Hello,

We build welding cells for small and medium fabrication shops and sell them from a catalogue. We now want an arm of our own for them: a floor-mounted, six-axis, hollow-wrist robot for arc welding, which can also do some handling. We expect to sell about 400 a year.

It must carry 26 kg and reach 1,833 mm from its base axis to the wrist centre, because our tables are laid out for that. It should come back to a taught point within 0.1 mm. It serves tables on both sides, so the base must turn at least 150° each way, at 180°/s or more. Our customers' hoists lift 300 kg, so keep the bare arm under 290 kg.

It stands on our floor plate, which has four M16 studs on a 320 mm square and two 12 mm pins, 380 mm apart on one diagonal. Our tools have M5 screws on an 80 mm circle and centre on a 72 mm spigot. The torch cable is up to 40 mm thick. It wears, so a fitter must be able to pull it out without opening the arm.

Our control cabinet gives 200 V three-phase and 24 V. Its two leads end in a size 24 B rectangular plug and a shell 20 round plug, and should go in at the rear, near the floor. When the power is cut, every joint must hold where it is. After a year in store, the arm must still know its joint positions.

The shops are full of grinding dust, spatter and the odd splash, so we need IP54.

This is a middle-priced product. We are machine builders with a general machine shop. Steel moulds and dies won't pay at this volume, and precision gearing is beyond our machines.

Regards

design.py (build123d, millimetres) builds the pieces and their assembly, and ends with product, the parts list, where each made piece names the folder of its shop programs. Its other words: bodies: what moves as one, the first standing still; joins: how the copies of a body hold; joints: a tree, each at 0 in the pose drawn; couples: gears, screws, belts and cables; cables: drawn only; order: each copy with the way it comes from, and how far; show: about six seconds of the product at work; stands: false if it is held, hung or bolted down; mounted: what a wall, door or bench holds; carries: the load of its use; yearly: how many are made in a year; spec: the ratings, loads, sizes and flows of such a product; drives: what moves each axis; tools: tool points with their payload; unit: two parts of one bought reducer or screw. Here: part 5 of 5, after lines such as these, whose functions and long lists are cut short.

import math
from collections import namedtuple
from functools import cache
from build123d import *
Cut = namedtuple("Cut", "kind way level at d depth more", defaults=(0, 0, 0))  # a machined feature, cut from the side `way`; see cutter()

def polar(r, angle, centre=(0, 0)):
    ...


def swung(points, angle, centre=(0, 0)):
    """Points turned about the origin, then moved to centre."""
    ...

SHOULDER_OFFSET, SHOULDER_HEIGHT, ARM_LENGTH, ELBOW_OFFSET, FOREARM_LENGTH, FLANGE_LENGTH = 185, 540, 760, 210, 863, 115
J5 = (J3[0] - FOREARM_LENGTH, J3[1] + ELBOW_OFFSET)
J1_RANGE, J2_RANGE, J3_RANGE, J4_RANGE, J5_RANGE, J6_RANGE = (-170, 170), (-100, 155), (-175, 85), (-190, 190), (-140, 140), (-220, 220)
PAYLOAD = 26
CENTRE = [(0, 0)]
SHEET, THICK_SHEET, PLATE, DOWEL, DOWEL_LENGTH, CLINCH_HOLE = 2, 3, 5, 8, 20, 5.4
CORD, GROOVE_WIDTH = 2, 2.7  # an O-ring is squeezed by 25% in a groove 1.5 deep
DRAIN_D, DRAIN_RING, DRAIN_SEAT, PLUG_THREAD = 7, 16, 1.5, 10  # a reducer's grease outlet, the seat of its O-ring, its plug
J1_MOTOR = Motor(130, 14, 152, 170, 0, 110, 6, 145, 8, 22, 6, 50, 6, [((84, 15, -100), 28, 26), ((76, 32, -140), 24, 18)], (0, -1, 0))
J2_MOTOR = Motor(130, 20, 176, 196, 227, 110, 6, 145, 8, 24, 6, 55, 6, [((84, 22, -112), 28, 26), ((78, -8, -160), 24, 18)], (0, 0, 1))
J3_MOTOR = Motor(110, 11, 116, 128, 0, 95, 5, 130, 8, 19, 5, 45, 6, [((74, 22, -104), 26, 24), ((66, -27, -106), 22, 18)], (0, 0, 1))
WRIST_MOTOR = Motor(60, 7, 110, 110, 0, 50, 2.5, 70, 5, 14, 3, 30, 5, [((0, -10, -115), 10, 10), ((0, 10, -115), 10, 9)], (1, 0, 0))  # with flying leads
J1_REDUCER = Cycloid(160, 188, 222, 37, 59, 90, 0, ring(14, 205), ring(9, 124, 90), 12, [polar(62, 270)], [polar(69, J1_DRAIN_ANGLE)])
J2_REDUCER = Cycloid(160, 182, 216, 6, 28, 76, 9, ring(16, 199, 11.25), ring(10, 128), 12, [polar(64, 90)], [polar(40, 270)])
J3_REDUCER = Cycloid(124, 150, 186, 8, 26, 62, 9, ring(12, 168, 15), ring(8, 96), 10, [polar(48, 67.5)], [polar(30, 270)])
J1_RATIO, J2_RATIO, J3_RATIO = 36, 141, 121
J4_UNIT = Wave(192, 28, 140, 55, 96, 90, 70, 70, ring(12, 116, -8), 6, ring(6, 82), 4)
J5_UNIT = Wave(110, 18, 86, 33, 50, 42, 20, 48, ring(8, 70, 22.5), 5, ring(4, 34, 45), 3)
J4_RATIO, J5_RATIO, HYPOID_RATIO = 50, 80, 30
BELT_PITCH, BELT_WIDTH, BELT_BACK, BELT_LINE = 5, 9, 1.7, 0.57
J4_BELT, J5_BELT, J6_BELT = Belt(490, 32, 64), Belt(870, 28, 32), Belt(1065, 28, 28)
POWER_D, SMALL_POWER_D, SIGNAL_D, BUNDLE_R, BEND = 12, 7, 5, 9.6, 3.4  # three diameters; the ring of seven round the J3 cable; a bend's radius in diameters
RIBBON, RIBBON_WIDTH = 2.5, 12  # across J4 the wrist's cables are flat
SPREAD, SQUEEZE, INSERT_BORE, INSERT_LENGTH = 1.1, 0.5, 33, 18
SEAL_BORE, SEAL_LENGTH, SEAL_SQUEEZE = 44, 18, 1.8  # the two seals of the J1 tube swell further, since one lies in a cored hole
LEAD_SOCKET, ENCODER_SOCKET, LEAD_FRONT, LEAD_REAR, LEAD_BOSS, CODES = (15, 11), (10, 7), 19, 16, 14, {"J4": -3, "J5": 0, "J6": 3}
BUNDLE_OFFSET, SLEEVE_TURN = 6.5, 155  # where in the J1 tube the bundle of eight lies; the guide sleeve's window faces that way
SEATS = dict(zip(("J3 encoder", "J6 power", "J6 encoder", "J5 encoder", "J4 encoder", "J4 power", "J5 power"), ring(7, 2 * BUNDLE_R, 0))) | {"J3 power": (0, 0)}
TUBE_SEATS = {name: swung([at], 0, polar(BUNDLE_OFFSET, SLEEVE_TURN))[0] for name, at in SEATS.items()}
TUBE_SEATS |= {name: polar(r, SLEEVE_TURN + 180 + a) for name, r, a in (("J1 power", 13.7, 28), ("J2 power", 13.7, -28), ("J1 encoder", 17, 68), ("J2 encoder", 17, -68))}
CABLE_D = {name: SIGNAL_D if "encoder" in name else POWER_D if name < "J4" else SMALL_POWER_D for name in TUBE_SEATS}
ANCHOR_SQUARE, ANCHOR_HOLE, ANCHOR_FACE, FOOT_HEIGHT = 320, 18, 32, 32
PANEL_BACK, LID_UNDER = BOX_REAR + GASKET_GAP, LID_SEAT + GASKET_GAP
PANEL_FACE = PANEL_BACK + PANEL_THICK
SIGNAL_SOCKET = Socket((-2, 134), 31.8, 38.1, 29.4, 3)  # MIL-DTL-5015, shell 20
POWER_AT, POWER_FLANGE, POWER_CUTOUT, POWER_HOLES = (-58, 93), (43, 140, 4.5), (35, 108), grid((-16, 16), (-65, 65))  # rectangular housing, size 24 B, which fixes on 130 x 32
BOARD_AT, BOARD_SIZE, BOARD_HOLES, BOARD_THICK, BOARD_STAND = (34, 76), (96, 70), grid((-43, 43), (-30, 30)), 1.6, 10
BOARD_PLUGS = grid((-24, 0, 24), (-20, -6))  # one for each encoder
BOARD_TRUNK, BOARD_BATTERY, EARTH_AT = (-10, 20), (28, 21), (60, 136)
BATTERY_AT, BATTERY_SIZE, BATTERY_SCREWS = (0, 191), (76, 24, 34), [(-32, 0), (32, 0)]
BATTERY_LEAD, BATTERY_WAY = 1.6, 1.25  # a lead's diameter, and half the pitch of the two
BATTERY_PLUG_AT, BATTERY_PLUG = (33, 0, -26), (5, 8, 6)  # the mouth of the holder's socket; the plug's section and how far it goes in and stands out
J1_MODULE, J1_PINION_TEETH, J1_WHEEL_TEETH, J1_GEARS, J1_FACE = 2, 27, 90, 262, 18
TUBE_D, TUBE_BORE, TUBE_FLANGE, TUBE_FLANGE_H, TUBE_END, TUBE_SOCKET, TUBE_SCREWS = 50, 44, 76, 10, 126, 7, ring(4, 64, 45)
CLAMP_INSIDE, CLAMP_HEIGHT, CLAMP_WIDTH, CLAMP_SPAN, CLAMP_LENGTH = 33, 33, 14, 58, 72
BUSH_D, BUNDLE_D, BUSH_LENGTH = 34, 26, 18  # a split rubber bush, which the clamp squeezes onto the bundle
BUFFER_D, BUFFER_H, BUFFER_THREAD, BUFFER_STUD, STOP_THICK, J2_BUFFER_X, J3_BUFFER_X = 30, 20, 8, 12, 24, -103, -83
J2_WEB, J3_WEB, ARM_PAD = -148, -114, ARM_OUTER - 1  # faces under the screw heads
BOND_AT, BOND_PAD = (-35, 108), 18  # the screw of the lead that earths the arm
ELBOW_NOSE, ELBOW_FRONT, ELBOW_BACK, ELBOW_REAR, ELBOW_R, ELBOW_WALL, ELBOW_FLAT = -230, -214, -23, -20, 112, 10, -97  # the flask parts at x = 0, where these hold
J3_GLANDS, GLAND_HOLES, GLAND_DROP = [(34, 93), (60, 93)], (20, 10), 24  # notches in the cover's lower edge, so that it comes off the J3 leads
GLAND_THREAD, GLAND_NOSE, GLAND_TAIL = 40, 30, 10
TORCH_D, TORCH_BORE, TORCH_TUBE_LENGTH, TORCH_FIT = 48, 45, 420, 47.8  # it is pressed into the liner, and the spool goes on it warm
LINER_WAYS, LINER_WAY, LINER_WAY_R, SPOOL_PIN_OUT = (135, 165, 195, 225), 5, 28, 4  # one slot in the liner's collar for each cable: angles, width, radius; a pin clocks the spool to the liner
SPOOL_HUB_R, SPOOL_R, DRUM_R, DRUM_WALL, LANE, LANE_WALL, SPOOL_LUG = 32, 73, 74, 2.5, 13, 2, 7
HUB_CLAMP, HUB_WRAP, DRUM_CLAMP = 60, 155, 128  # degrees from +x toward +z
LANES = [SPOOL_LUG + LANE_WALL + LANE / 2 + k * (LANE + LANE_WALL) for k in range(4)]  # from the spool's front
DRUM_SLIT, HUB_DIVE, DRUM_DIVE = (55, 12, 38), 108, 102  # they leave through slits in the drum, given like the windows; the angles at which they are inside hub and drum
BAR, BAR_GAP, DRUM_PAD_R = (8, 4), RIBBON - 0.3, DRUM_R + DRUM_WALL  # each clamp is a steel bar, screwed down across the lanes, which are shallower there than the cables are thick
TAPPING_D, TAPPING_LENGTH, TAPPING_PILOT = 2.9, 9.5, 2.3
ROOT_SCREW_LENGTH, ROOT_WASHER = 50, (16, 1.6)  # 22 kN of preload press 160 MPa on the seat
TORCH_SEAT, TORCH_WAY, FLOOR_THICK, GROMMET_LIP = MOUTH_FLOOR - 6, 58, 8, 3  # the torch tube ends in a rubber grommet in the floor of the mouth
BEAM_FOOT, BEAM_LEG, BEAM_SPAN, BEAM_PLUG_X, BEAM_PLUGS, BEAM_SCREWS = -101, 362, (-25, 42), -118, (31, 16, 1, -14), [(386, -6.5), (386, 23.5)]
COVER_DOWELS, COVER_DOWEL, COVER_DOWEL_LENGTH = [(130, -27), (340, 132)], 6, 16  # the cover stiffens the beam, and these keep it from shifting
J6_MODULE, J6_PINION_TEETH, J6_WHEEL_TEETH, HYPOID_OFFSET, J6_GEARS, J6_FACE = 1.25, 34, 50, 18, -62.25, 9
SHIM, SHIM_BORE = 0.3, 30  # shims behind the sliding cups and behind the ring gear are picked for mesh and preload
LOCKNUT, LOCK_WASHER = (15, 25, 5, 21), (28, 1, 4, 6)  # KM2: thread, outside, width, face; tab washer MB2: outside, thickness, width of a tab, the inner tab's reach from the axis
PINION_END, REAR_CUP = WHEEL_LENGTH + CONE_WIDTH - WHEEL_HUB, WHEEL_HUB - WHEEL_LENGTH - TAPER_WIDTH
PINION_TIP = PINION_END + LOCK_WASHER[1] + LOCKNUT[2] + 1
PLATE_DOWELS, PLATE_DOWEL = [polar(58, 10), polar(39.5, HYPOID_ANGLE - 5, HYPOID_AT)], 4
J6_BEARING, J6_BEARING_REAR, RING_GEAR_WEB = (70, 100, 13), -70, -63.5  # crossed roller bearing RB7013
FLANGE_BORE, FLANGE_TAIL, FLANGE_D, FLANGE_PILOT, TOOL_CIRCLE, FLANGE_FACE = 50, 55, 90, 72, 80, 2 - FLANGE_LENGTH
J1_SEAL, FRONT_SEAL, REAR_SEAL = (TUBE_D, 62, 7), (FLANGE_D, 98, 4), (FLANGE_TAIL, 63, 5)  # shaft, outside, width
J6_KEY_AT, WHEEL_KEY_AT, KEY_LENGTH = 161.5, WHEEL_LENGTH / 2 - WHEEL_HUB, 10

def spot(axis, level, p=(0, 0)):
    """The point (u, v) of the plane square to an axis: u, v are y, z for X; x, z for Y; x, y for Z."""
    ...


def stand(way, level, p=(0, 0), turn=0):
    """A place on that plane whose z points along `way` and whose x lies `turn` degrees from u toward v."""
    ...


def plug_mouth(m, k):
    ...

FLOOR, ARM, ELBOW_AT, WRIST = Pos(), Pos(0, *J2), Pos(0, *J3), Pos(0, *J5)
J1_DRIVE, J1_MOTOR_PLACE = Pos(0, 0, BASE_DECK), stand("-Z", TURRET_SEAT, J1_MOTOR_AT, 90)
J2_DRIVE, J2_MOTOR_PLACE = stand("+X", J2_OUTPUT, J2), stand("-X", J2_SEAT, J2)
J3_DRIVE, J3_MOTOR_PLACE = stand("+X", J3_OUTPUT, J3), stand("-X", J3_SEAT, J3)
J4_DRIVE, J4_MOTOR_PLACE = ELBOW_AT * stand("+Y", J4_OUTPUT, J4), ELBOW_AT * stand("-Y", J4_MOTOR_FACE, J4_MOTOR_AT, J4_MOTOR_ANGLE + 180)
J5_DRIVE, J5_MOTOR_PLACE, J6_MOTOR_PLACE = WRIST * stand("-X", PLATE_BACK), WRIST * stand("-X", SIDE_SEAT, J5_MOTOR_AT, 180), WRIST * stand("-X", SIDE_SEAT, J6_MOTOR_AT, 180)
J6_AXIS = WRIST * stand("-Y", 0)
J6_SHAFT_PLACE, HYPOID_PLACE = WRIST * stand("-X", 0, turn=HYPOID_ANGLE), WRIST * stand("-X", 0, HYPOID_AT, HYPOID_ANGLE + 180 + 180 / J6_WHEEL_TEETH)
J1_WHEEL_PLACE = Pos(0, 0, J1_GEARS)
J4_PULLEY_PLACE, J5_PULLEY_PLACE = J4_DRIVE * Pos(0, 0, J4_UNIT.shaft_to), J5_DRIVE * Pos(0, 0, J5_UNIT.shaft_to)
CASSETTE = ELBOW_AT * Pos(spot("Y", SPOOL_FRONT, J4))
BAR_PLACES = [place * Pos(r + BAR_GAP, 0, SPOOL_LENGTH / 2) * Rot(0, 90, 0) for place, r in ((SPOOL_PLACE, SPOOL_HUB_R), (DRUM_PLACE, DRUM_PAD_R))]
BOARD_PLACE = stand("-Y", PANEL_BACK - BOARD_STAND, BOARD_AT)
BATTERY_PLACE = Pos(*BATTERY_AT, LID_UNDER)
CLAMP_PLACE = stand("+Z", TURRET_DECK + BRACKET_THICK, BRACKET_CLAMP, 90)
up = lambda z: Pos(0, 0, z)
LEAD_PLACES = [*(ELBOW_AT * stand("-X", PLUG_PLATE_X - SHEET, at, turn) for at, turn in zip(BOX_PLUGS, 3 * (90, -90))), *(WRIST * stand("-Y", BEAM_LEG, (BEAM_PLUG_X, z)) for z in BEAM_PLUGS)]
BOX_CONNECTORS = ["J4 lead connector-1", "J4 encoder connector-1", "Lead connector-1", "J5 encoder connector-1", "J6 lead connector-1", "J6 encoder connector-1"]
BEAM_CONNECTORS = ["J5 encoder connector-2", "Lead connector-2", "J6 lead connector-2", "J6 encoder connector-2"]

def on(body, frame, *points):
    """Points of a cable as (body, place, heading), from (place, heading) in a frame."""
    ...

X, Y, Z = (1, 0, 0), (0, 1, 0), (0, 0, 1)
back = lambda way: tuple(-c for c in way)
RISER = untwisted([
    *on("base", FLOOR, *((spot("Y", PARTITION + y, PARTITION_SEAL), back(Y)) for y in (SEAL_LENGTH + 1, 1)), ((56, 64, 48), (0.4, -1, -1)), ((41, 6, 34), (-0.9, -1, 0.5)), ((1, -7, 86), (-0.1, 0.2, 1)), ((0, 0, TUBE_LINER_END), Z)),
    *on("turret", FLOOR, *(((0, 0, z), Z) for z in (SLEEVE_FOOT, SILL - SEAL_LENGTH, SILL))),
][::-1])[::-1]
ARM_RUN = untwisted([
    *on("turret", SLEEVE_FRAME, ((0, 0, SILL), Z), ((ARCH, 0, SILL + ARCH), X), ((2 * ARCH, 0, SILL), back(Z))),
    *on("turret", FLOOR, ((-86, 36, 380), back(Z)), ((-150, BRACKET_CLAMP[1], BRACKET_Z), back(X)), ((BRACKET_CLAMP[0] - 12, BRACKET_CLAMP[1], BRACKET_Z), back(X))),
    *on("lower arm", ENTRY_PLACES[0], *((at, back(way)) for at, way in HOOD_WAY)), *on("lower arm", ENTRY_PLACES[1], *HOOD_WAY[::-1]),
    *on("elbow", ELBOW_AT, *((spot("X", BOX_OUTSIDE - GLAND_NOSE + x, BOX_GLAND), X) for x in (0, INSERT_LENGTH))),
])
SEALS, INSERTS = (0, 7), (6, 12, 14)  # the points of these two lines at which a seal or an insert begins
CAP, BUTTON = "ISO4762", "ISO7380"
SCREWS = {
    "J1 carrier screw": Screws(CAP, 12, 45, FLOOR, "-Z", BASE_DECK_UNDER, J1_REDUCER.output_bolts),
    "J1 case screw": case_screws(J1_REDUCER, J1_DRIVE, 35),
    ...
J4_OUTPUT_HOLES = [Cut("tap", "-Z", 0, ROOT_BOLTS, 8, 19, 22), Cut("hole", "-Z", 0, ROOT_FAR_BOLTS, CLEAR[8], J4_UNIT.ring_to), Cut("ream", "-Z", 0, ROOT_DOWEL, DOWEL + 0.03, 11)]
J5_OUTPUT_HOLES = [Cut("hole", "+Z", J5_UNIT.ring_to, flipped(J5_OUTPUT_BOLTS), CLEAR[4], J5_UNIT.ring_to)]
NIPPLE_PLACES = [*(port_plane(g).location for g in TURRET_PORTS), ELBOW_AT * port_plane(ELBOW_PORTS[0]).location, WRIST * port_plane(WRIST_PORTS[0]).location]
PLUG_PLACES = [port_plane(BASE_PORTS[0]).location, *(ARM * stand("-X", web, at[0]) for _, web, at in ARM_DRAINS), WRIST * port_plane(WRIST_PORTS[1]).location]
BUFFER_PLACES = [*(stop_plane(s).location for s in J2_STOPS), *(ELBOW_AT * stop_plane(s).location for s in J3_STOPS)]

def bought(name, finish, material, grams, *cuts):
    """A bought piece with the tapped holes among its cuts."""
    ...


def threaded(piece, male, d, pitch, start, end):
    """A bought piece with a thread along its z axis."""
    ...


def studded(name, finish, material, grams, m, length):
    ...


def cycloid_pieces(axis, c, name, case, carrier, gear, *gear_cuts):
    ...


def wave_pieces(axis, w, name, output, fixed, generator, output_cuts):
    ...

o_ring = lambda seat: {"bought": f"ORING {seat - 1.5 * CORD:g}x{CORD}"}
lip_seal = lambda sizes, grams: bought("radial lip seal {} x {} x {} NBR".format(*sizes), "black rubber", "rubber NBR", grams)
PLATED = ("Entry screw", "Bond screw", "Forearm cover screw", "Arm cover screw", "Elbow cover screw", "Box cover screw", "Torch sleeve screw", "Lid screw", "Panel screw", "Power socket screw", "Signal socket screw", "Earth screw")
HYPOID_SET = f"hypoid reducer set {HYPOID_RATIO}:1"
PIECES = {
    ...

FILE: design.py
    **cycloid_pieces("J2", J2_REDUCER, f"cycloidal reducer {J2_RATIO}:1, 1225 N m, 3060 peak, tilting moment 3400", 4400, 9900, 700), **cycloid_pieces("J3", J3_REDUCER, f"cycloidal reducer {J3_RATIO}:1, 600 N m, 1500 peak, tilting moment 2000", 3400, 5100, 400),
    **wave_pieces("J4", J4_UNIT, f"hollow strain wave reducer unit {J4_RATIO}:1, 100 N m, bore {J4_UNIT.bore}", 2750, 2700, 1300, J4_OUTPUT_HOLES),
    **wave_pieces("J5", J5_UNIT, f"hollow strain wave reducer unit {J5_RATIO}:1, 82 N m, bore {J5_UNIT.bore}", 550, 550, 300, J5_OUTPUT_HOLES),
    # The hypoid set is bought as a lapped pair without a housing; its teeth are not drawn
    "Hypoid pinion": threaded(bought(HYPOID_SET, "steel", "steel", 75), True, LOCKNUT[0], 1, PINION_TIP, PINION_END - 1.2), "Hypoid ring gear": bought(HYPOID_SET, "steel", "steel", 280),
    "Pinion locknut": threaded(bought("locknut KM2 M15 x 1", "steel", "steel", 10), False, LOCKNUT[0], 1, 0, LOCKNUT[2]), "Lock washer": bought("tab washer MB2", "steel", "steel", 2.5),
    "Pinion shim": bought(f"shim ring {SHIM_BORE} x 35 x {SHIM}", "steel", "steel", 0.6), "Ring gear shim": bought(f"shim ring 70 x 80 x {SHIM}", "steel", "steel", 2.8),
    **{f"Pinion bearing {side}": bought("taper roller bearing 30202", "steel", "steel", grams) for side, grams in (("inner", 32), ("outer", 22))},
    "J6 bearing inner": bought("crossed roller bearing RB7013", "steel", "steel", 170), "J6 bearing outer": bought("crossed roller bearing RB7013", "steel", "steel", 180),
    **{f"{name} bearing {side}": {"bought": f"BEARING {size}"} for name, size in (("Shaft", "6902"), ("Pulley", "6802")) for side in ("inner", "outer")},  # both sealed (2RS)
    **{name: bought(f"timing pulley HTD {teeth}-5M-{BELT_WIDTH} with flanges, bore 14 with keyway", "aluminium", "aluminium", grams)
       for name, teeth, grams in (("J4 motor pulley", J4_BELT.motor, 72), ("Stock pulley", J5_BELT.motor, 55), ("J6 pulley", J6_BELT.driven, 55))},
    **{f"{axis} belt": bought(f"timing belt HTD {belt.length}-5M-{BELT_WIDTH}", "black rubber", "rubber CR", round(0.037 * belt.length)) for axis, belt in (("J4", J4_BELT), ("J5", J5_BELT), ("J6", J6_BELT))},  # drawn without teeth
    "Torch seal": bought(f"V-ring type A for a shaft of {TORCH_D}, NBR", "black rubber", "rubber NBR", 5),
    "J1 tube seal": lip_seal(J1_SEAL, 12), "Flange seal": lip_seal(FRONT_SEAL, 8), "Tail seal": lip_seal(REAR_SEAL, 6),
    "J1 case O-ring": o_ring(J1_REDUCER.body), "J2 case O-ring": o_ring(J2_REDUCER.body), "J3 case O-ring": o_ring(J3_REDUCER.body), "Motor O-ring": o_ring(J1_MOTOR.pilot), "J3 motor O-ring": o_ring(J3_MOTOR.pilot),
    "Drain O-ring": o_ring(DRAIN_RING - CORD / 2), "Tube O-ring": o_ring(TUBE_D), "Collar O-ring": o_ring(J6_BEARING[1]),  # the wrist is packed with grease, and the gear plate's joint has liquid gasket, which is not drawn
    "Power socket": bought("modular panel socket size 24 B, 16 contacts of 40 A and 24 of 10 A with earth, 250 V, keyed, with flange seal", "zinc steel", "aluminium", 330),
    "Signal socket": bought("circular panel socket MIL-DTL-5015 shell 20, 17 ways, keyed, with flange seal", "zinc steel", "aluminium", 60),  # both have fewer pins drawn
    "Harness gland": threaded(bought("cable gland M40 x 1.5 with sealing ring, IP68", "black plastic", "PA6", 38), True, GLAND_THREAD, 1.5, 0, -GLAND_TAIL),
    "Gland nut": threaded(bought("locknut M40 x 1.5", "black plastic", "PA6", 6), False, GLAND_THREAD, 1.5, 0, 5),
    # The connectors are drawn mated
    **{name: bought(f"six-way panel socket with latched plug, 4.2 pitch, 600 V, 13 A, coding {code}", "#d8d8d4 plastic", "PA6", 6) for name, code in zip(("J4 lead connector", "Lead connector", "J6 lead connector"), "ABC")},
    **{f"{axis} encoder connector": bought(f"six-way panel socket with latched plug, 2.5 pitch, 50 V, 3 A, coding {code}", "black plastic", "PA6", 2.5) for axis, code in zip(CODES, "ABC")},
    "Harness seal": bought(f"split compression seal {SEAL_BORE} with strain relief for twelve cables, IP65", "black rubber", "rubber EPDM", 30),
    "Bundle insert": bought(f"slit grommet insert {INSERT_BORE} for eight cables", "black rubber", "rubber EPDM", 12), "Torch grommet": bought(f"grommet {TORCH_D} x {TORCH_WAY} x {FLOOR_THICK}", "black rubber", "rubber CR", 20),
    "Entry hood": bought("flanged cable entry 90 degrees, size 10 B, IP65", "black plastic", "PA6", 95), "Entry gasket": bought("flange gasket size 10 B", "black rubber", "rubber NBR", 5),
    "Battery plug": bought("two-way latched plug, 2.5 pitch, 3 A, keyed", "#d8d8d4 plastic", "PA6", 0.5), "Bar screw": {"bought": f"TAPPING {TAPPING_D}x{TAPPING_LENGTH}"},
    "Clamp bush": bought(f"split rubber bush {BUSH_D} x {BUNDLE_D} x {BUSH_LENGTH}", "black rubber", "rubber EPDM", 5), "Clinch nut": {"bought": "CLINCH M4"},
    "Battery": bought("lithium battery pack 3.6 V 4 Ah in a holder, with protection diode and a two-way socket", "black plastic", "PP", 60, Cut("tap", "+Z", 0, BATTERY_SCREWS, 3, 9)),
    "Converter": bought("step-down converter module 24 V to 5 V, 2 A, with solder pins", "black plastic", "PBT-GF30", 4),
    "Board spacer": bought(f"hexagon spacer M3 x {BOARD_STAND}", "brass", "brass", 2, Cut("tap", "+Z", BOARD_STAND, CENTRE, 3, BOARD_STAND)),
    **{f"{name} grommet": bought(f"slit edge grommet {hole} for a cable of {d}", "black rubber", "rubber EPDM", 2) for name, hole, d in zip(("Power", "Encoder"), GLAND_HOLES, (POWER_D, SIGNAL_D))},
    "Buffer": studded(f"polyurethane buffer {BUFFER_D} x {BUFFER_H}, 95 Shore A, with M8 stud", "#d8d8d4 rubber", "TPU", 32, BUFFER_THREAD, BUFFER_STUD),
    "Grease nipple": studded("grease nipple DIN 71412 A M6", "zinc steel", "steel", 3, 6, 6), "Grease plug": studded("screw plug M10 with sealing ring", "zinc steel", "steel", 8, PLUG_THREAD, 8),
    "Forearm screw": studded(f"socket cap screw M8 x {ROOT_SCREW_LENGTH} 10.9 with captive washer, ISO 10644, zinc flake", "zinc steel", "steel", 23, 8, ROOT_SCREW_LENGTH - ROOT_WASHER[1]),
    "Dowel": {"bought": f"ISO2338 {DOWEL}x{DOWEL_LENGTH}"}, "Plate dowel": {"bought": f"ISO2338 {PLATE_DOWEL}x10"}, **{name: {"bought": f"ISO2338 {PLATE_DOWEL}x10"} for name in ("Liner pin", "Spool pin")}, "Cover dowel": {"bought": f"ISO2338 {COVER_DOWEL}x{COVER_DOWEL_LENGTH}"},
    "Pulley key": bought(f"parallel key DIN 6885 A 5 x 5 x {KEY_LENGTH}", "steel", "steel", 2), "Wheel key": bought(f"parallel key DIN 6885 A 5 x 5 x {KEY_LENGTH}", "steel", "steel", 2),
    "Earth nut": {"bought": "ISO4032 M8"}, "Motor end screw": {"bought": f"{BUTTON} M5x16"}, "Shaft end screw": {"bought": f"{BUTTON} M5x12"},
    **{name: {"bought": f"{s.standard} M{s.m}x{s.length}", **({"finish": "zinc steel"} if name in PLATED else {})} for name, s in SCREWS.items()},
}


def of(*names):
    """Copies: a name with a number is that copy, a screw's name all of them, any other name the first."""
    return [copy for n in names for copy in ([n] if n[-1].isdigit() else [f"{n}-{k + 1}" for k in range(len(SCREWS[n].at) if n in SCREWS else 1)])]


def numbered(name, *numbers):
    return [f"{name}-{k}" for k in numbers]


def motor(axis, k=1, parts=("motor housing", "stator", "brake", "encoder")):
    return [f"{axis} {part}-{k}" for part in parts]


def small_rotor(k, pulley):
    return of(pulley) + [f"{name}-{k}" for name in ("Wrist rotor", "Pulley spacer", "End washer", "Motor end screw")]


BODIES = {
    "base": of("Base"),
    "turret": of("Turret", "J1 reducer case", "J1 case O-ring", "J1 case screw", *motor("J1"), "Motor O-ring-1", "Motor O-ring-2", "J1 motor screw", "Cable tube", "Tube O-ring", "Tube screw", "Tube liner", "Harness seal-2", "Guide sleeve", "Sleeve screw", "Hood", "Hood screw",
                 "Harness bracket", "Bracket screw", "Harness clamp-1", "Clamp bush-1", "Bracket clamp screw", "J2 reducer case", "J2 case O-ring", "J2 case screw", *motor("J2"), "J2 motor screw", "Buffer-1", "Buffer-2",
                 *numbered("Grease nipple", 1, 2)),
    "lower arm": of("Lower arm", "J2 reducer carrier", "J3 reducer carrier", "J2 output screw", "J3 output screw", "Dowel-2", "Dowel-3", "Arm gasket", "Arm cover", "Arm cover screw", "Entry screw", "Bond screw",
                    *numbered("Entry gasket", 1, 2), *numbered("Entry hood", 1, 2), *numbered("Bundle insert", 1, 2), *numbered("Grease plug", 2, 3), *numbered("Drain O-ring", 2, 3)),
    "elbow": of("Elbow housing", "J3 reducer case", "J3 case O-ring", "J3 case screw", *motor("J3"), "J3 motor O-ring", "J3 motor screw", "Buffer-3", "Buffer-4", "Grease nipple-3",
                "J4 circular spline", "J4 unit screw", *motor("Wrist", 1), "J4 motor plate", "J4 motor screw", "J4 plate screw", "J4 belt", "Elbow cover", "Elbow cover screw", "Torch sleeve", "Torch sleeve screw", "Power grommet", "Encoder grommet",
                "Cable box cover", "Box cover screw", "Harness gland", "Gland nut", "Plug plate", "Plug plate screw", *BOX_CONNECTORS, *numbered("Clinch nut", 1, 2, 3),
                "Elbow gasket", "Box gasket", "Bundle insert-3", "Drum", "Drum screw", "Clamp bar-2", *numbered("Bar screw", 3, 4)),
    "forearm": of("Forearm", "J4 reducer output", "Dowel-4", *numbered("Forearm screw", 1, 2, 3, 4), "Forearm far screw", "Liner", "Liner pin", "Torch tube", "Torch seal", "Plug bracket", "Plug bracket screw", *BEAM_CONNECTORS,
                  "Torch grommet", "Spool", "Spool pin", "Clamp bar-1", *numbered("Bar screw", 1, 2), "Forearm gasket", "Forearm cover", "Forearm cover screw", *numbered("Cover dowel", 1, 2), "J5 circular spline", "J5 unit screw", *motor("Wrist", 2), *motor("Wrist", 3),
                  "Wrist motor plate-1", "Wrist motor plate-2", "J5 motor screw", "J6 motor screw", "Motor plate screw", "J5 belt", "J6 belt"),
    "wrist": of("Wrist body", "Gear plate", "Gear plate screw", "Plate dowel-1", "Plate dowel-2", "J5 reducer output", "J5 output screw", "Shaft bearing outer", *numbered("Pinion bearing outer", 1, 2),
                "J6 bearing outer", "Collar", "Collar O-ring", "Collar screw", "Flange seal", "Tail seal", *numbered("Pinion shim", 1, 2), "Grease nipple-4", "Grease plug-4"),
    "flange": of("Flange", "J6 bearing inner", "Hypoid ring gear", "Ring gear shim", "Ring gear screw"),
    "J1 input": of("J1 reducer input", "J1 wheel", "J1 wheel screw"),
    "J1 rotor": of("J1 rotor", "J1 pinion", "Pinion washer", "J1 pinion screw"),
    "J2 rotor": of("J2 rotor", "J2 reducer input", "J2 gear screw"),
    "J3 rotor": of("J3 rotor", "J3 reducer input", "J3 gear screw"),
    "J4 input": of("J4 wave generator", "J4 pulley", "J4 pulley screw"),
    "J4 rotor": small_rotor(1, "J4 motor pulley"),

    "J5 input": of("J5 wave generator", "J5 pulley", "Pulley flange", "J5 pulley screw", "Pulley bearing outer"),
    "J5 rotor": small_rotor(2, "Stock pulley-1"),
    "J6 pinion": of("Hypoid pinion", "J6 wheel", "Wheel key", "Lock washer", "Pinion locknut", *numbered("Pinion bearing inner", 1, 2)),
    "J6 shaft": of("J6 shaft", "Shaft bearing inner", "Pulley bearing inner", "Pulley key", "J6 pulley", "End washer-4", "Shaft end screw"),
    "J6 rotor": small_rotor(3, "Stock pulley-2"),
}


def hinge(name, on, moves, place, axis, limits=None):
    return {"name": name, "type": "hinge", "on": on, "moves": moves, "at": list(place.position), "axis": axis, **({"range": limits} if limits else {})}


def put(names, way, travel):
    return {"put": of(*([names] if isinstance(names, str) else names)), "from": list(way), "travel": travel}


def drive_in(*names):
    """Each set of screws comes along its own axis."""
    return [put(n, (SCREWS[n].frame * stand(SCREWS[n].way, 0)).z_axis.direction, SCREWS[n].length + 10) for n in names]


def drive_past(name, length):
    """Screws that come along the flutes of a motor."""
    return [put(name, (SCREWS[name].frame * stand(SCREWS[name].way, 0)).z_axis.direction, length + SCREWS[name].length)]


def fit(names, place, travel):
    return put(names, place.z_axis.direction, travel)


def stretch(name):
    """An O-ring is stretched into its groove, a grommet folded into its hole: "opened" is the nearest word"""
    return {"put": of(name), "in_place": "opened"}


def group(name, way, travel, first, *steps):
    """Built aside, then put in as one: from `way` over `travel`, or, with no travel, by the moves that `way` lists from its place outward."""
    return [{"group": name, "steps": [{"put": of(*first)}, *steps]}, {"put": ["@" + name], **({"from": list(way), "travel": travel} if travel else {"path": way})}]


def whole_motor(axis, k=1):
    return motor(axis, k) + [f"{axis} rotor-{k}"]


def belt_motor(axis, k, plate, stack, out, way, travel):
    """A small motor with its plate and its pulley."""
    return group(f"{axis} motor", way, travel, whole_motor("Wrist", k), put(plate, out, 40), *drive_in(f"{axis} motor screw"), *(put(name, out, 40) for name in (*stack, f"End washer-{k}", f"Motor end screw-{k}")))


# A belt is hung on its motor's pulley with the motor slack. J4's and J5's then slide over the driven pulley, before J5's gets its outer flange; the J6 pulley goes on its shaft with the belt round it.
ORDER = [
    {"put": of("Base")}, put("Dowel-1", Z, 30), put("Drain O-ring-1", Z, 10), fit("Grease plug-1", PLUG_PLACES[0], 12),
    *group("turret", Z, 120, ["J1 reducer carrier", "J1 reducer case", "J1 reducer input"], put("J1 tube seal", back(Z), 20), put("J1 wheel", Z, 30), *drive_in("J1 wheel screw"), stretch("J1 case O-ring"), put("Turret", Z, 120), *drive_in("J1 case screw")),
    *drive_in("J1 carrier screw"), *group("cable tube", Z, 200, ["Cable tube"], stretch("Tube O-ring")), *drive_in("Tube screw"),
    *group("J1 motor", Z, 90, whole_motor("J1"), stretch("Motor O-ring-1"), put("J1 pinion", back(Z), 60), put("Pinion washer", back(Z), 20), *drive_in("J1 pinion screw")), *drive_past("J1 motor screw", J1_MOTOR.bell),
    put("Stop post", Z, 100), *drive_in("Post screw"), put("Harness bracket", Z, 20), *drive_in("Bracket screw"), put("Tube liner", Z, 210), put("Guide sleeve", Z, 30), *drive_in("Sleeve screw"),
    *group("J2 reducer", back(X), 90, ["J2 reducer carrier", "J2 reducer case"], stretch("J2 case O-ring")), *drive_in("J2 case screw"),
    *group("J2 motor", X, 170, whole_motor("J2"), stretch("Motor O-ring-2"), put("J2 reducer input", back(X), 60), put("J2 gear screw", back(X), 120)), *drive_past("J2 motor screw", J2_MOTOR.bell),
    *(fit(f"Buffer-{k + 1}", BUFFER_PLACES[k], 15) for k in (0, 1)),
    *(fit(f"Grease nipple-{k + 1}", NIPPLE_PLACES[k], 12) for k in (0, 1)),
    *group("lower arm", back(X), 40, ["Lower arm"], put(["Dowel-2", "Dowel-3", "Drain O-ring-2", "Drain O-ring-3"], X, 30), put(numbered("Grease plug", 2, 3), back(X), 12)), *drive_in("J2 output screw"),
    *group("elbow", X, 40, ["Elbow housing"],
           *group("J3 reducer", back(X), 80, ["J3 reducer carrier", "J3 reducer case"], stretch("J3 case O-ring")), *drive_in("J3 case screw"),
           *group("J3 motor", X, 90, whole_motor("J3"), stretch("J3 motor O-ring"), put("J3 reducer input", back(X), 60), put("J3 gear screw", back(X), 60)), *drive_past("J3 motor screw", J3_MOTOR.bell),
           *(fit(f"Buffer-{k + 1}", BUFFER_PLACES[k], 15) for k in (2, 3)), fit("Grease nipple-3", NIPPLE_PLACES[2], 12)),
    *drive_in("J3 output screw"),
    *group("forearm", back(Y), 120, ["Forearm"], put(["Dowel-4", "Liner pin"], Y, 30), put("Liner", Y, 20), put(["J4 reducer output", "J4 circular spline", "J4 wave generator"], Y, 110),
           *drive_in("Forearm far screw"), put(numbered("Forearm screw", 1, 2, 3, 4), back(Y), 55),
           *group("wrist", X, 100, ["Wrist body"],
                  put("Pinion shim-1", back(X), 40), put("Pinion bearing outer-1", back(X), 40),
                  *group("hypoid pinion", back(X), 60, ["Hypoid pinion"], put("Pinion bearing inner-1", back(X), 50), fit("Wheel key", HYPOID_PLACE * Rot(0, 90, 0), 10), put("J6 wheel", back(X), 40),
                         put("Pinion bearing inner-2", back(X), 20), put("Pinion bearing outer-2", back(X), 20), put("Lock washer", back(X), 10), put("Pinion locknut", back(X), 10)),
                  put(["Plate dowel-1", "Plate dowel-2"], back(X), 20),
                  *group("gear plate", back(X), 40, ["Gear plate"], put("Pinion shim-2", X, 20), put(["Shaft bearing inner", "Shaft bearing outer"], X, 20), put("J6 shaft", X, 120)),
                  *drive_in("Gear plate screw"), put("Tail seal", Y, 15), fit("Grease nipple-4", NIPPLE_PLACES[3], 12), fit("Grease plug-4", PLUG_PLACES[3], 12),
                  *group("flange", back(Y), 70, ["Flange"], *group("collar", Y, 90, ["Collar"], put("Flange seal", back(Y), 15), stretch("Collar O-ring")),
                         put(["J6 bearing inner", "J6 bearing outer"], Y, 60), put("Ring gear shim", Y, 50), put("Hypoid ring gear", Y, 50), *drive_in("Ring gear screw")), *drive_in("Collar screw"),
                  put(["J5 reducer output", "J5 circular spline", "J5 wave generator"], back(X), 90), *drive_in("J5 output screw")),
           *drive_in("J5 unit screw"), *group("J5 pulley", back(X), 40, ["J5 pulley"], put(["Pulley bearing inner", "Pulley bearing outer"], back(X), 15)),
           put("Plug bracket", back(X), 50), *drive_in("Plug bracket screw"), put(BEAM_CONNECTORS, back(Y), 20),
           *belt_motor("J6", 3, "Wrist motor plate-2", ("Pulley spacer-3", "Stock pulley-2"), back(X), back(X), 140), *belt_motor("J5", 2, "Wrist motor plate-1", ("Stock pulley-1", "Pulley spacer-2"), back(X), back(X), 140),
           {"put": of("J5 belt"), "in_place": "threaded"}, put("Pulley flange", back(X), 30), *drive_in("J5 pulley screw"),
           fit("Pulley key", J6_SHAFT_PLACE * Rot(0, 90, 0), 10), put("J6 pulley", back(X), 30), {"put": of("J6 belt"), "in_place": "threaded"}, put("End washer-4", back(X), 15), put("Shaft end screw", back(X), 25),
           *drive_in("Motor plate screw"), put(numbered("Cover dowel", 1, 2), back(X), 20), stretch("Torch grommet")),
    *drive_in("J4 unit screw"), put("J4 pulley", Y, 170), *drive_in("J4 pulley screw"),
    *belt_motor("J4", 1, "J4 motor plate", ("J4 motor pulley", "Pulley spacer-1"), back(Y), [[-5, 0, -7], [0, 30, 0], [-11, 0, 16], [0, 150, 0]], None), {"put": of("J4 belt"), "in_place": "threaded"}, *drive_in("J4 plate screw"),
    put("Plug plate", back(X), 90), *drive_in("Plug plate screw"),
    *group("spool", Y, TORCH_TUBE_LENGTH + 10, ["Torch tube"], put("Spool", Y, 170), put("Spool pin", back(Y), 10), put("Torch seal", Y, 40), fit("Clamp bar-1", BAR_PLACES[0], 45), fit(numbered("Bar screw", 1, 2), BAR_PLACES[0], 15)),
    *group("drum", Y, 140, ["Drum"], fit("Clamp bar-2", BAR_PLACES[1], 10), fit(numbered("Bar screw", 3, 4), BAR_PLACES[1], 15)), *drive_in("Drum screw"), put(BOX_CONNECTORS, back(X), 90),
    put("Forearm gasket", back(X), 50), put("Forearm cover", back(X), 50), *drive_in("Forearm cover screw"),
    put("Harness seal-1", Y, 110), {"put": of("Harness seal-2"), "path": [[0, 0, SEAL_LENGTH + 10], [*polar(60, SLEEVE_TURN), 0]]}, put("Hood", Z, 30), *drive_in("Hood screw"),
    put("Clamp bush", Z, 30), put("Harness clamp", Z, 40), *drive_in("Bracket clamp screw"),
    put(numbered("Entry gasket", 1, 2), back(X), 10), put(numbered("Entry hood", 1, 2), back(X), 20), *drive_in("Entry screw", "Bond screw"), put("Bundle insert-1", back(Z), 20), put("Bundle insert-2", Z, 20),
    put("Arm gasket", back(X), 10), put("Arm cover", back(X), 20), *drive_in("Arm cover screw"), put("Elbow gasket", Y, 10),
    *group("elbow cover", Y, 70, ["Elbow cover"], put(numbered("Clinch nut", 1, 2, 3), back(Y), 10), put(["Power grommet", "Encoder grommet"], back(Z), 40)), *drive_in("Elbow cover screw"), put("Torch sleeve", Y, 30), *drive_in("Torch sleeve screw"),
    put("Box gasket", back(X), 10), *group("box cover", back(X), 50, ["Cable box cover"], put("Harness gland", back(X), 25), put("Gland nut", X, 20)), *drive_in("Box cover screw"), put("Bundle insert-3", back(X), 20),
    put("Panel gasket", Y, 10),
    *group("panel", Y, 60, ["Connector panel"], put(["Power socket", "Signal socket"], Y, 30), *drive_in("Power socket screw", "Signal socket screw", "Earth screw"), put("Earth nut", Y, 25), put(numbered("Board spacer", 1, 2, 3, 4), back(Y), 15), *drive_in("Spacer screw"), *group("board", back(Y), 15, ["Backup board"], put("Converter", Y, 15)), *drive_in("Board screw")),
    *drive_in("Panel screw"),
    put("Lid gasket", Z, 10), *group("battery", Z, 50, ["Battery lid"], put("Battery", back(Z), 20), *drive_in("Battery screw"), put("Battery plug", back(Z), 10)), *drive_in("Lid screw"),
]

# ---------------------------------------------------------------- the harness: points as (body, place, heading)
def laid(line, seat, grips):
    """One cable of a bundle, at its seat beside the middle line; it stands further out at both ends of each seal or insert."""
    spread = lambda k: SPREAD if k in grips or k - 1 in grips else 1
    return [(body, plane.from_local_coords(Vector(seat) * spread(k)), plane.z_dir) for k, (body, plane) in enumerate(line)]


def routed(body, frame, d, *corners):
    """Both ends of each bend of a cable that runs straight from corner to corner."""
    corners, points = [Vector(c) for c in corners], []
    for before, at, after in zip(corners, corners[1:], corners[2:]):
        a, b = (at - before).normalized(), (after - at).normalized()
        reach = BEND * d * math.tan(math.radians(a.get_angle(b)) / 2)
        points += [(at - a * reach, a), (at + b * reach, b)]
    return on(body, frame, *points)


def plug(body, place, m, k):
    return on(body, place, (plug_mouth(m, k), back(m.exit)))


def cable(d, *points, finish="black rubber"):
    return {"d": d, "finish": finish, "through": [[body, list(Vector(at)), list(Vector(way).normalized())] for body, at, way in points]}


SOCKET_BACK, BOARD_FACE = PANEL_FACE - 16, PANEL_BACK - BOARD_STAND - BOARD_THICK
POWER_PINS = {axis: spot("Y", SOCKET_BACK, (POWER_AT[0], POWER_AT[1] - 44 + 14.6 * k)) for k, axis in enumerate(("J4", "J3", "J5", "J2", "J6", "J1"))}
ENCODER_PLUGS = {f"J{k + 1}": spot("Y", BOARD_FACE, at) for k, at in enumerate(swung(BOARD_PLUGS, 0, BOARD_AT))}
MOTORS = {"J1": ("turret", J1_MOTOR_PLACE, J1_MOTOR), "J2": ("turret", J2_MOTOR_PLACE, J2_MOTOR), "J3": ("elbow", J3_MOTOR_PLACE, J3_MOTOR),
          "J4": ("elbow", J4_MOTOR_PLACE, WRIST_MOTOR), "J5": ("forearm", J5_MOTOR_PLACE, WRIST_MOTOR), "J6": ("forearm", J6_MOTOR_PLACE, WRIST_MOTOR)}
BOX_WAYS = ["J4 power", "J4 encoder", "J5 power", "J5 encoder", "J6 power", "J6 encoder"]
BEAM_WAYS = ["J5 encoder", "J5 power", "J6 power", "J6 encoder"]  # also the order of the cassette's lanes and the liner's slots
# Where the single cables run, as (place, heading): in the base's box, with slack to swing the panel aside; on the turret; in the elbow, from J3
BOX_RUNS = {
    "J1 power": [((0, 172, 97), (1, 0.3, -0.4))], "J2 power": [((-2, 173, 79), (1, 0.3, -0.2))], "J3 power": [((-9, 172, 61), (1, 0, -0.1))],
    "J4 power": [((-5, 172, 48), (1, -0.3, 0))], "J5 power": [((-1, 180, 67), (1, -0.1, -0.3))], "J6 power": [((-15, 171, 92), (1, -0.4, -0.3))],
    "J1 encoder": [((4, 187, 88), (0.3, -0.2, 1)), ((10, 183, 103), (0.7, -0.3, 1)), ((43, 160, 101), (0.4, -0.8, -1))],
    "J2 encoder": [((23, 183, 89), (1, -0.6, 0.7)), ((38, 176, 97), (1, -0.4, 0.3)), ((68, 158, 64), (-0.3, -0.9, -1))],
    "J3 encoder": [((44, 195, 80), (0.4, 0.2, 1)), ((49, 179, 108), (-0.1, -1, 0.2)), ((40, 154, 93), (-0.2, -0.5, -1))],
    "J4 encoder": [((47, 191, 95), (1, -0.3, 0.9)), ((67, 170, 98), (0.3, -1, -0.7)), ((44, 152, 45), (-0.6, -1, -0.4))],
    "J5 encoder": [((61, 185, 82), (0.2, -0.5, 1)), ((51, 165, 107), (-1, -0.8, 0.4)), ((14, 164, 96), (-0.5, 0.4, -1))],
    "J6 encoder": [((64, 192, 92), (0.1, -0.4, 1)), ((59, 170, 113), (-0.5, -1, 0.2)), ((18, 152, 92), (-0.2, 0, -1))],
}
TURRET_RUNS = {
    "J1 power": [((5, 21, 453), (-0.4, 1, 0.8)), ((13, 71, 463), (0.6, 1, -0.2)), ((59, 102, 428), (1, 0.1, -0.7))],
    "J1 encoder": [((8, 26, 440), (-0.1, 1, 0.8)), ((32, 76, 447), (1, 0.8, 0)), ((64, 90, 449), (1, 0.3, 0.1))],
    "J2 power": [((-8, -17, 454), (-0.6, -0.3, 1)), ((-15, -57, 493), (0.2, -1, 0.6)), ((19, -90, 513), (1, -0.5, 0.3))],
    "J2 encoder": [((-9, -25, 449), (-0.2, -0.8, 1)), ((9, -55, 491), (1, -0.6, 0.5)), ((49, -71, 508), (1, -0.3, 0.3))],
}
ELBOW_RUNS = {
    "J3 power": [((-123, -126, 195), (1, 0.2, -0.6)), ((-70, -113, 159), (1, 0.3, -0.7)), ((-32, -105, 130), (1, 0.5, -0.5))],
    "J3 encoder": [((-152, -125, 202), (1, 0.2, -0.4)), ((-62, -105, 143), (1, 0.1, -1)), ((6, -90, 103), (1, 0.5, -0.4))],
    "J4 encoder": [((-174, -150, 238), (1, -0.3, 0.6))], "J5 power": [((-172, -144, 221), (1, 0.1, 0.5))], "J6 encoder": [((-175, -126, 240), (1, 0.3, 0.4))],
}
J4_RUNS = {
    "J4 power": [((-78, -158, 199), (-0.2, 0.2, -1)), ((-58, -87, 135), (0.8, 1, -0.3)), ((24, -39, 151), (1, 0.4, 0.3))],
    "J4 encoder": [((-84, -128, 212), (-0.1, 0.8, -1)), ((-62, -75, 155), (0.8, 1, -1)), ((22, -40, 140), (1, 0.1, 0))],
}


def harness(name):
    """From the panel through the partition and up the J1 tube; the bundle of eight goes on through the lower arm to the elbow's cable box."""
    source = (ENCODER_PLUGS if "encoder" in name else POWER_PINS)[name[:2]]
    points = on("base", FLOOR, (source, back(Y)), *BOX_RUNS[name]) + laid(RISER, TUBE_SEATS[name], SEALS)
    if name not in SEATS:
        return points + on("turret", FLOOR, *TURRET_RUNS[name])
    return points + laid(ARM_RUN, SEATS[name], INSERTS)[1:] + on("elbow", ELBOW_AT, *ELBOW_RUNS.get(name, ()))


def motor_end(name):
    return plug(*MOTORS[name[:2]], "encoder" in name)


def box_end(name, z):
    return on("elbow", LEAD_PLACES[BOX_WAYS.index(name)], ((0, 0, z), back(Z)))


def beam_end(name, z):
    return on("forearm", LEAD_PLACES[len(BOX_WAYS) + BEAM_WAYS.index(name)], ((0, 0, z), Z))


def j3_cable(name, notch):
    """It leaves the elbow through a grommet of the rear cover."""
    outside = ((40, 72, 32), (0, 0.2, -1)) if "power" in name else ((60, 64, 60), (0, 0.2, -1))
    return cable(CABLE_D[name], *harness(name), *on("elbow", ELBOW_AT, *((spot("Y", y, notch), Y) for y in (ELBOW_REAR - 16, ELBOW_REAR + 10)), outside), *motor_end(name))


def ribbon(name):
    """From its plug in the cable box under the drum's clamp, through its lane of the cassette, along the liner and to its plug in the side beam."""
    row = BEAM_WAYS.index(name)
    lane, way, door = LANES[row], LINER_WAYS[row], 15 - 8 * row
    drum, hub, pocket, turn = DRUM_R - RIBBON / 2, SPOOL_HUB_R + RIBBON / 2, LINER_WAY_R - 0.5, HUB_CLAMP - HUB_WRAP
    around = lambda r, start, end, count: [(spot("Y", lane, polar(r, a)), spot("Y", 0, polar(end - start, a + 90))) for a in (start + (end - start) * k / count for k in range(count + 1))]
    apex = polar((drum - hub) / 2, turn - 90, polar((drum + hub) / 2, turn))
    return cable(RIBBON, *box_end(name, -LEAD_REAR),
                 *on("elbow", CASSETTE, *around(DRUM_PAD_R + BAR_GAP / 2, DRUM_CLAMP + 4, DRUM_CLAMP - 4, 1), *around(drum, DRUM_DIVE, turn, 7), (spot("Y", lane, apex), spot("Y", 0, polar(-1, turn)))),
                 *on("forearm", CASSETTE, *around(hub, turn, HUB_CLAMP + 12, 4), *around(pocket, HUB_DIVE, way - 18, row + 1), (spot("Y", lane - 9, polar(pocket, way)), back(Y))),
                 *on("forearm", WRIST, (spot("Y", 605, polar(pocket, way)), back(Y)), ((-46, 503, door), (-0.6, -1, 0)), ((-84, 456, door), (-0.7, -1, 0))), *beam_end(name, -LEAD_REAR))


def wrist_lead(name):
    """A motor's flying lead, from its plug in the side beam."""
    row, d, (_, place, m) = BEAM_WAYS.index(name), CABLE_D[name], MOTORS[name[:2]]
    z, run, mouth = BEAM_PLUGS[row], 315 - 8 * row, (place * Pos(plug_mouth(m, "encoder" in name))).position - WRIST.position
    behind = -5 if place is J6_MOTOR_PLACE else mouth.X
    corners = (BEAM_PLUG_X, BEAM_LEG, z), (BEAM_PLUG_X, run, z), (BEAM_PLUG_X, run, mouth.Z), (behind, run, mouth.Z), (behind, mouth.Y, mouth.Z)
    return cable(d, *beam_end(name, LEAD_FRONT), *routed("forearm", WRIST, d, *corners), *motor_end(name))


def battery_lead(side, finish):
    """It lies in a loop, so that the lid with the battery can be laid beside the box."""
    loop = on("base", Pos(side, 0, side), ((14, 188, 132), back(X)), ((-72, 186, 132), back(X)), ((-86, 178, 146), Z), ((-72, 170, 160), X), ((-44, 176, 141), (1, 0.1, -0.4)), ((40, 176, 128), X), ((62, 196, 108), (0.1, 0.6, -1)))
    return cable(BATTERY_LEAD, *on("base", BATTERY_PLACE * Pos(BATTERY_PLUG_AT), *(((0, side, end * BATTERY_PLUG[2]), back(Z)) for end in (1, -1))), *loop, *on("base", BOARD_PLACE, ((BOARD_BATTERY[0] + side, BOARD_BATTERY[1], BOARD_THICK), back(Z))), finish=finish)


EARTH = "#9ab82a rubber"
CABLES = [
    *(cable(CABLE_D[name], *harness(name), *motor_end(name)) for name in ("J1 power", "J1 encoder", "J2 power", "J2 encoder")),
    j3_cable("J3 power", J3_GLANDS[0]), j3_cable("J3 encoder", J3_GLANDS[1]),
    *(cable(CABLE_D[name], *harness(name), *box_end(name, LEAD_FRONT)) for name in BOX_WAYS),
    *(cable(CABLE_D[name], *box_end(name, -LEAD_REAR), *on("elbow", ELBOW_AT, *J4_RUNS[name]), *motor_end(name)) for name in BOX_WAYS[:2]),
    *(ribbon(name) for name in BEAM_WAYS), *(wrist_lead(name) for name in BEAM_WAYS),
    cable(SMALL_POWER_D, *on("base", FLOOR, (spot("Y", SOCKET_BACK, SIGNAL_SOCKET.at), back(Y)), ((11, 192, 115), (0.7, 0, -1)), (spot("Y", BOARD_FACE, swung([BOARD_TRUNK], 0, BOARD_AT)[0]), Y))),
    battery_lead(-BATTERY_WAY, "red rubber"), battery_lead(BATTERY_WAY, "black rubber"),
    cable(4, *on("base", FLOOR, (spot("Y", SOCKET_BACK, (POWER_AT[0], POWER_AT[1] + 46)), back(Y)), ((-10, 184, 140), X), ((EARTH_AT[0] - 6.5, PANEL_BACK - 4, EARTH_AT[1]), X)), finish=EARTH),
    cable(4, *on("turret", CLAMP_PLACE, ((-CLAMP_SPAN / 2, 4, SHEET + 2), Y)), *on("lower arm", ARM, (spot("X", ARM_PAD - 3, (BOND_AT[0], BOND_AT[1] - 4)), (0.3, 0, 1))), finish=EARTH),
]

product = {
    "name": "Six-axis hollow-wrist welding robot",
    "yearly": 400,
    "pieces": PIECES,
    "bodies": BODIES,
    "joins": [[*of(a, b), "press"] for a, b in (
        ("J1 tube seal", "J1 reducer carrier"), *((nut, "Elbow cover") for nut in numbered("Clinch nut", 1, 2, 3)), ("Dowel-1", "Base"), ("Dowel-2", "Lower arm"), ("Dowel-3", "Lower arm"), ("Dowel-4", "Forearm"), ("Plate dowel-1", "Wrist body"), ("Plate dowel-2", "Wrist body"),
        ("Shaft bearing inner", "J6 shaft"), ("Shaft bearing outer", "Gear plate"), ("Pulley bearing outer", "J5 pulley"), ("Pinion bearing inner-1", "Hypoid pinion"), ("Pinion bearing inner-2", "Hypoid pinion"),
        ("Flange seal", "Collar"), ("Tail seal", "Wrist body"), ("Cover dowel-1", "Forearm"), ("Cover dowel-2", "Forearm"), ("Liner pin", "Forearm"), ("Spool pin", "Spool"), ("Torch tube", "Liner"), ("Torch tube", "Spool"), ("Torch seal", "Torch tube"),
        ("Converter", "Backup board"),  # soldered: "press" is the nearest word
        ("Harness seal-1", "Base"), ("Harness seal-2", "Guide sleeve"), ("Bundle insert-1", "Entry hood-1"), ("Bundle insert-2", "Entry hood-2"), ("Bundle insert-3", "Harness gland"))]
             + [[name, "Plug plate-1", "snap"] for name in BOX_CONNECTORS] + [[name, "Plug bracket-1", "snap"] for name in BEAM_CONNECTORS] + [["Battery plug-1", "Battery-1", "snap"]],
    "joints": [
        hinge("J1", "base", "turret", J1_DRIVE, Z, J1_RANGE), hinge("J2", "turret", "lower arm", J2_DRIVE, X, J2_RANGE), hinge("J3", "lower arm", "elbow", J3_DRIVE, X, J3_RANGE),
        hinge("J4", "elbow", "forearm", J4_DRIVE, Y, J4_RANGE), hinge("J5", "forearm", "wrist", J5_DRIVE, X, J5_RANGE), hinge("J6", "wrist", "flange", J6_AXIS * up(-J6_BEARING_REAR), Y, J6_RANGE),
        *(hinge(name, on, name, place, axis) for name, on, place, axis in (
            ("J1 input", "turret", J1_WHEEL_PLACE, Z), ("J1 rotor", "turret", J1_MOTOR_PLACE, Z), ("J2 rotor", "turret", J2_MOTOR_PLACE, X), ("J3 rotor", "elbow", J3_MOTOR_PLACE, X),
            ("J4 input", "elbow", J4_PULLEY_PLACE, Y), ("J4 rotor", "elbow", J4_MOTOR_PLACE, Y), ("J5 input", "forearm", J5_PULLEY_PLACE, X), ("J5 rotor", "forearm", J5_MOTOR_PLACE, X),
            ("J6 pinion", "wrist", HYPOID_PLACE * up(WHEEL_KEY_AT), X), ("J6 shaft", "wrist", J5_DRIVE, X), ("J6 rotor", "forearm", J6_MOTOR_PLACE, X))),
    ],
    "couples": [
        {"follows": "J1 input", "drive": "J1", "ratio": -J1_RATIO, "between": of("J1 reducer input", "J1 reducer carrier"), "unit": True},
        {"follows": "J1 rotor", "drive": "J1 input", "ratio": -J1_WHEEL_TEETH / J1_PINION_TEETH, "between": of("J1 pinion", "J1 wheel")},
        {"follows": "J2 rotor", "drive": "J2", "ratio": J2_RATIO, "between": of("J2 reducer input", "J2 reducer carrier"), "unit": True},
        {"follows": "J3 rotor", "drive": "J3", "ratio": -J3_RATIO, "between": of("J3 reducer input", "J3 reducer carrier"), "unit": True},
        {"follows": "J4 input", "drive": "J4", "ratio": -J4_RATIO, "between": of("J4 wave generator", "J4 reducer output"), "unit": True},
        {"follows": "J4 rotor", "drive": "J4 input", "between": of("J4 motor pulley", "J4 pulley"), "belt": "J4 belt-1"},
        {"follows": "J5 input", "drive": "J5", "ratio": -J5_RATIO, "between": of("J5 wave generator", "J5 reducer output"), "unit": True},
        {"follows": "J5 rotor", "drive": "J5 input", "between": of("Stock pulley-1", "J5 pulley"), "belt": "J5 belt-1"},
        {"follows": "J6 pinion", "drive": "J6", "ratio": HYPOID_RATIO, "between": of("Hypoid pinion", "Hypoid ring gear"), "unit": True},
        {"follows": "J6 shaft", "drive": "J6 pinion", "ratio": -J6_WHEEL_TEETH / J6_PINION_TEETH, "between": of("J6 shaft", "J6 wheel")},
        {"follows": "J6 rotor", "drive": "J6 shaft", "between": of("Stock pulley-2", "J6 pulley"), "belt": "J6 belt-1"},  # the J5 angle adds to this, and the controller takes it off
    ],
    "drives": [  # rated: the motor's torque x ratio x efficiency; peak: three times that at most; neither is more than the reducer bears
        {"joint": "J1", "by": of("J1 stator", "J1 rotor"), "rated": 940, "peak": 2000, "speed": 200, "brake": True},  # 9.55 N m x 120 x 0.82
        {"joint": "J2", "by": of("J2 stator", "J2 rotor"), "rated": 1225, "peak": 3060, "speed": 170, "brake": True},  # 11.9 N m x 141 x 0.84 = 1410
        {"joint": "J3", "by": of("J3 stator", "J3 rotor"), "rated": 490, "peak": 1400, "speed": 225, "brake": True},  # 4.77 N m x 121 x 0.85
        {"joint": "J4", "by": of("Wrist stator-1", "Wrist rotor-1"), "rated": 80, "peak": 240, "speed": 360, "brake": True},  # 1.27 N m x 100 x 0.63
        {"joint": "J5", "by": of("Wrist stator-2", "Wrist rotor-2"), "rated": 80, "peak": 175, "speed": 390, "brake": True},  # 1.27 N m x 91 x 0.7
        {"joint": "J6", "by": of("Wrist stator-3", "Wrist rotor-3"), "rated": 32, "peak": 95, "speed": 700, "brake": True, "with": "J5"},  # 1.27 N m x 44 x 0.57
    ],
    "tools": [{"on": "Flange-1", "at": [0, J5[0] - FLANGE_LENGTH, J5[1]], "payload_kg": PAYLOAD}],
    "carries": [{"on": ["Flange-1"], "newtons": round(9.81 * PAYLOAD)}],
    # Rails, all from the cabinet: 200 V three-phase from six servo amplifiers (peak 48 A for J1, 56 A for J2, 36 A for J3, 9 A each for J4 to J6) and 24 V, 4 A for the brakes, at the power socket;
    # 24 V, 0.3 A from ahead of the stop contactors at the signal socket, from which the converter on the backup board makes 5 V, 1.2 A for the encoders; 3.6 V, 0.3 mA from the battery for their turn counters.
    # Each motor: one cable from the power socket with U, V, W, earth and the brake pair (4 x 2.5 + 2 x 0.5 mm2, 12 across, for J1 to J3; 6 x 0.5 mm2, 7 across, for J4 to J6),
    # and one from its plug on the backup board with 5 V, battery and the serial pair. Then the trunk from the signal socket to the board, the battery's two leads, the earth lead to its stud,
    # and the lead that bonds the lower arm to the turret; turret, elbow and forearm are earthed through their motors.
    # At the power socket J1 and J2 have two 40 A contacts a phase and J3 one; J4 to J6 and the brakes take 21 of the 10 A contacts. The cables of J1 to J3 end in their motors' own plugs.
    # Those of J4 to J6 end in the elbow's cable box, where J4's flying leads plug in; four flat cables go on from there to the leads of J5 and J6 under the forearm cover.
    # Power and encoder plugs differ in size, and each axis has its own coding, so that no plug goes into another socket.
    # The cables are made for a twist of 360 degrees a metre: J1 gives them 170 degrees over the 0.49 m between the two seals that grip them, in the partition and in the guide sleeve.
    # The battery's leads are 0.35 m long and plug in at its holder. While it is out, a capacitor of 0.47 F keeps the turn counters for a quarter of an hour.
    # The stop buttons on the cabinet and the pendant open two contactors in the cabinet: these cut the 200 V and the brakes' 24 V, so the spring brakes hold all six axes. The fuses are there too.
    "cables": CABLES,
    "order": ORDER,
    "show": [
        {"move": {"J1": -40, "J2": 25, "J3": 5, "J4": 0, "J5": 55, "J6": -110}, "seconds": 1.2},
        {"move": {"J2": 38, "J3": 8, "J5": 44}, "seconds": 0.6},
        {"move": {"J1": 25, "J6": -45}, "seconds": 1.8, "steady": True},
        {"move": {"J1": 32, "J2": 30, "J3": 20, "J4": 60, "J5": 60, "J6": 115}, "seconds": 1.2},
        {"move": {"J1": 0, "J2": 0, "J3": 0, "J4": 0, "J5": 0, "J6": 0}, "seconds": 1.2},
    ],
    "stands": False,
    "mounted": ["Base-1"],
    "spec": {"grams": 257000, "volts": 200, "ip": 54, "mates": [["Base-1", f"holes {ANCHOR_SQUARE}"], ["Flange-1", f"PCD {TOOL_CIRCLE}"]]},
}
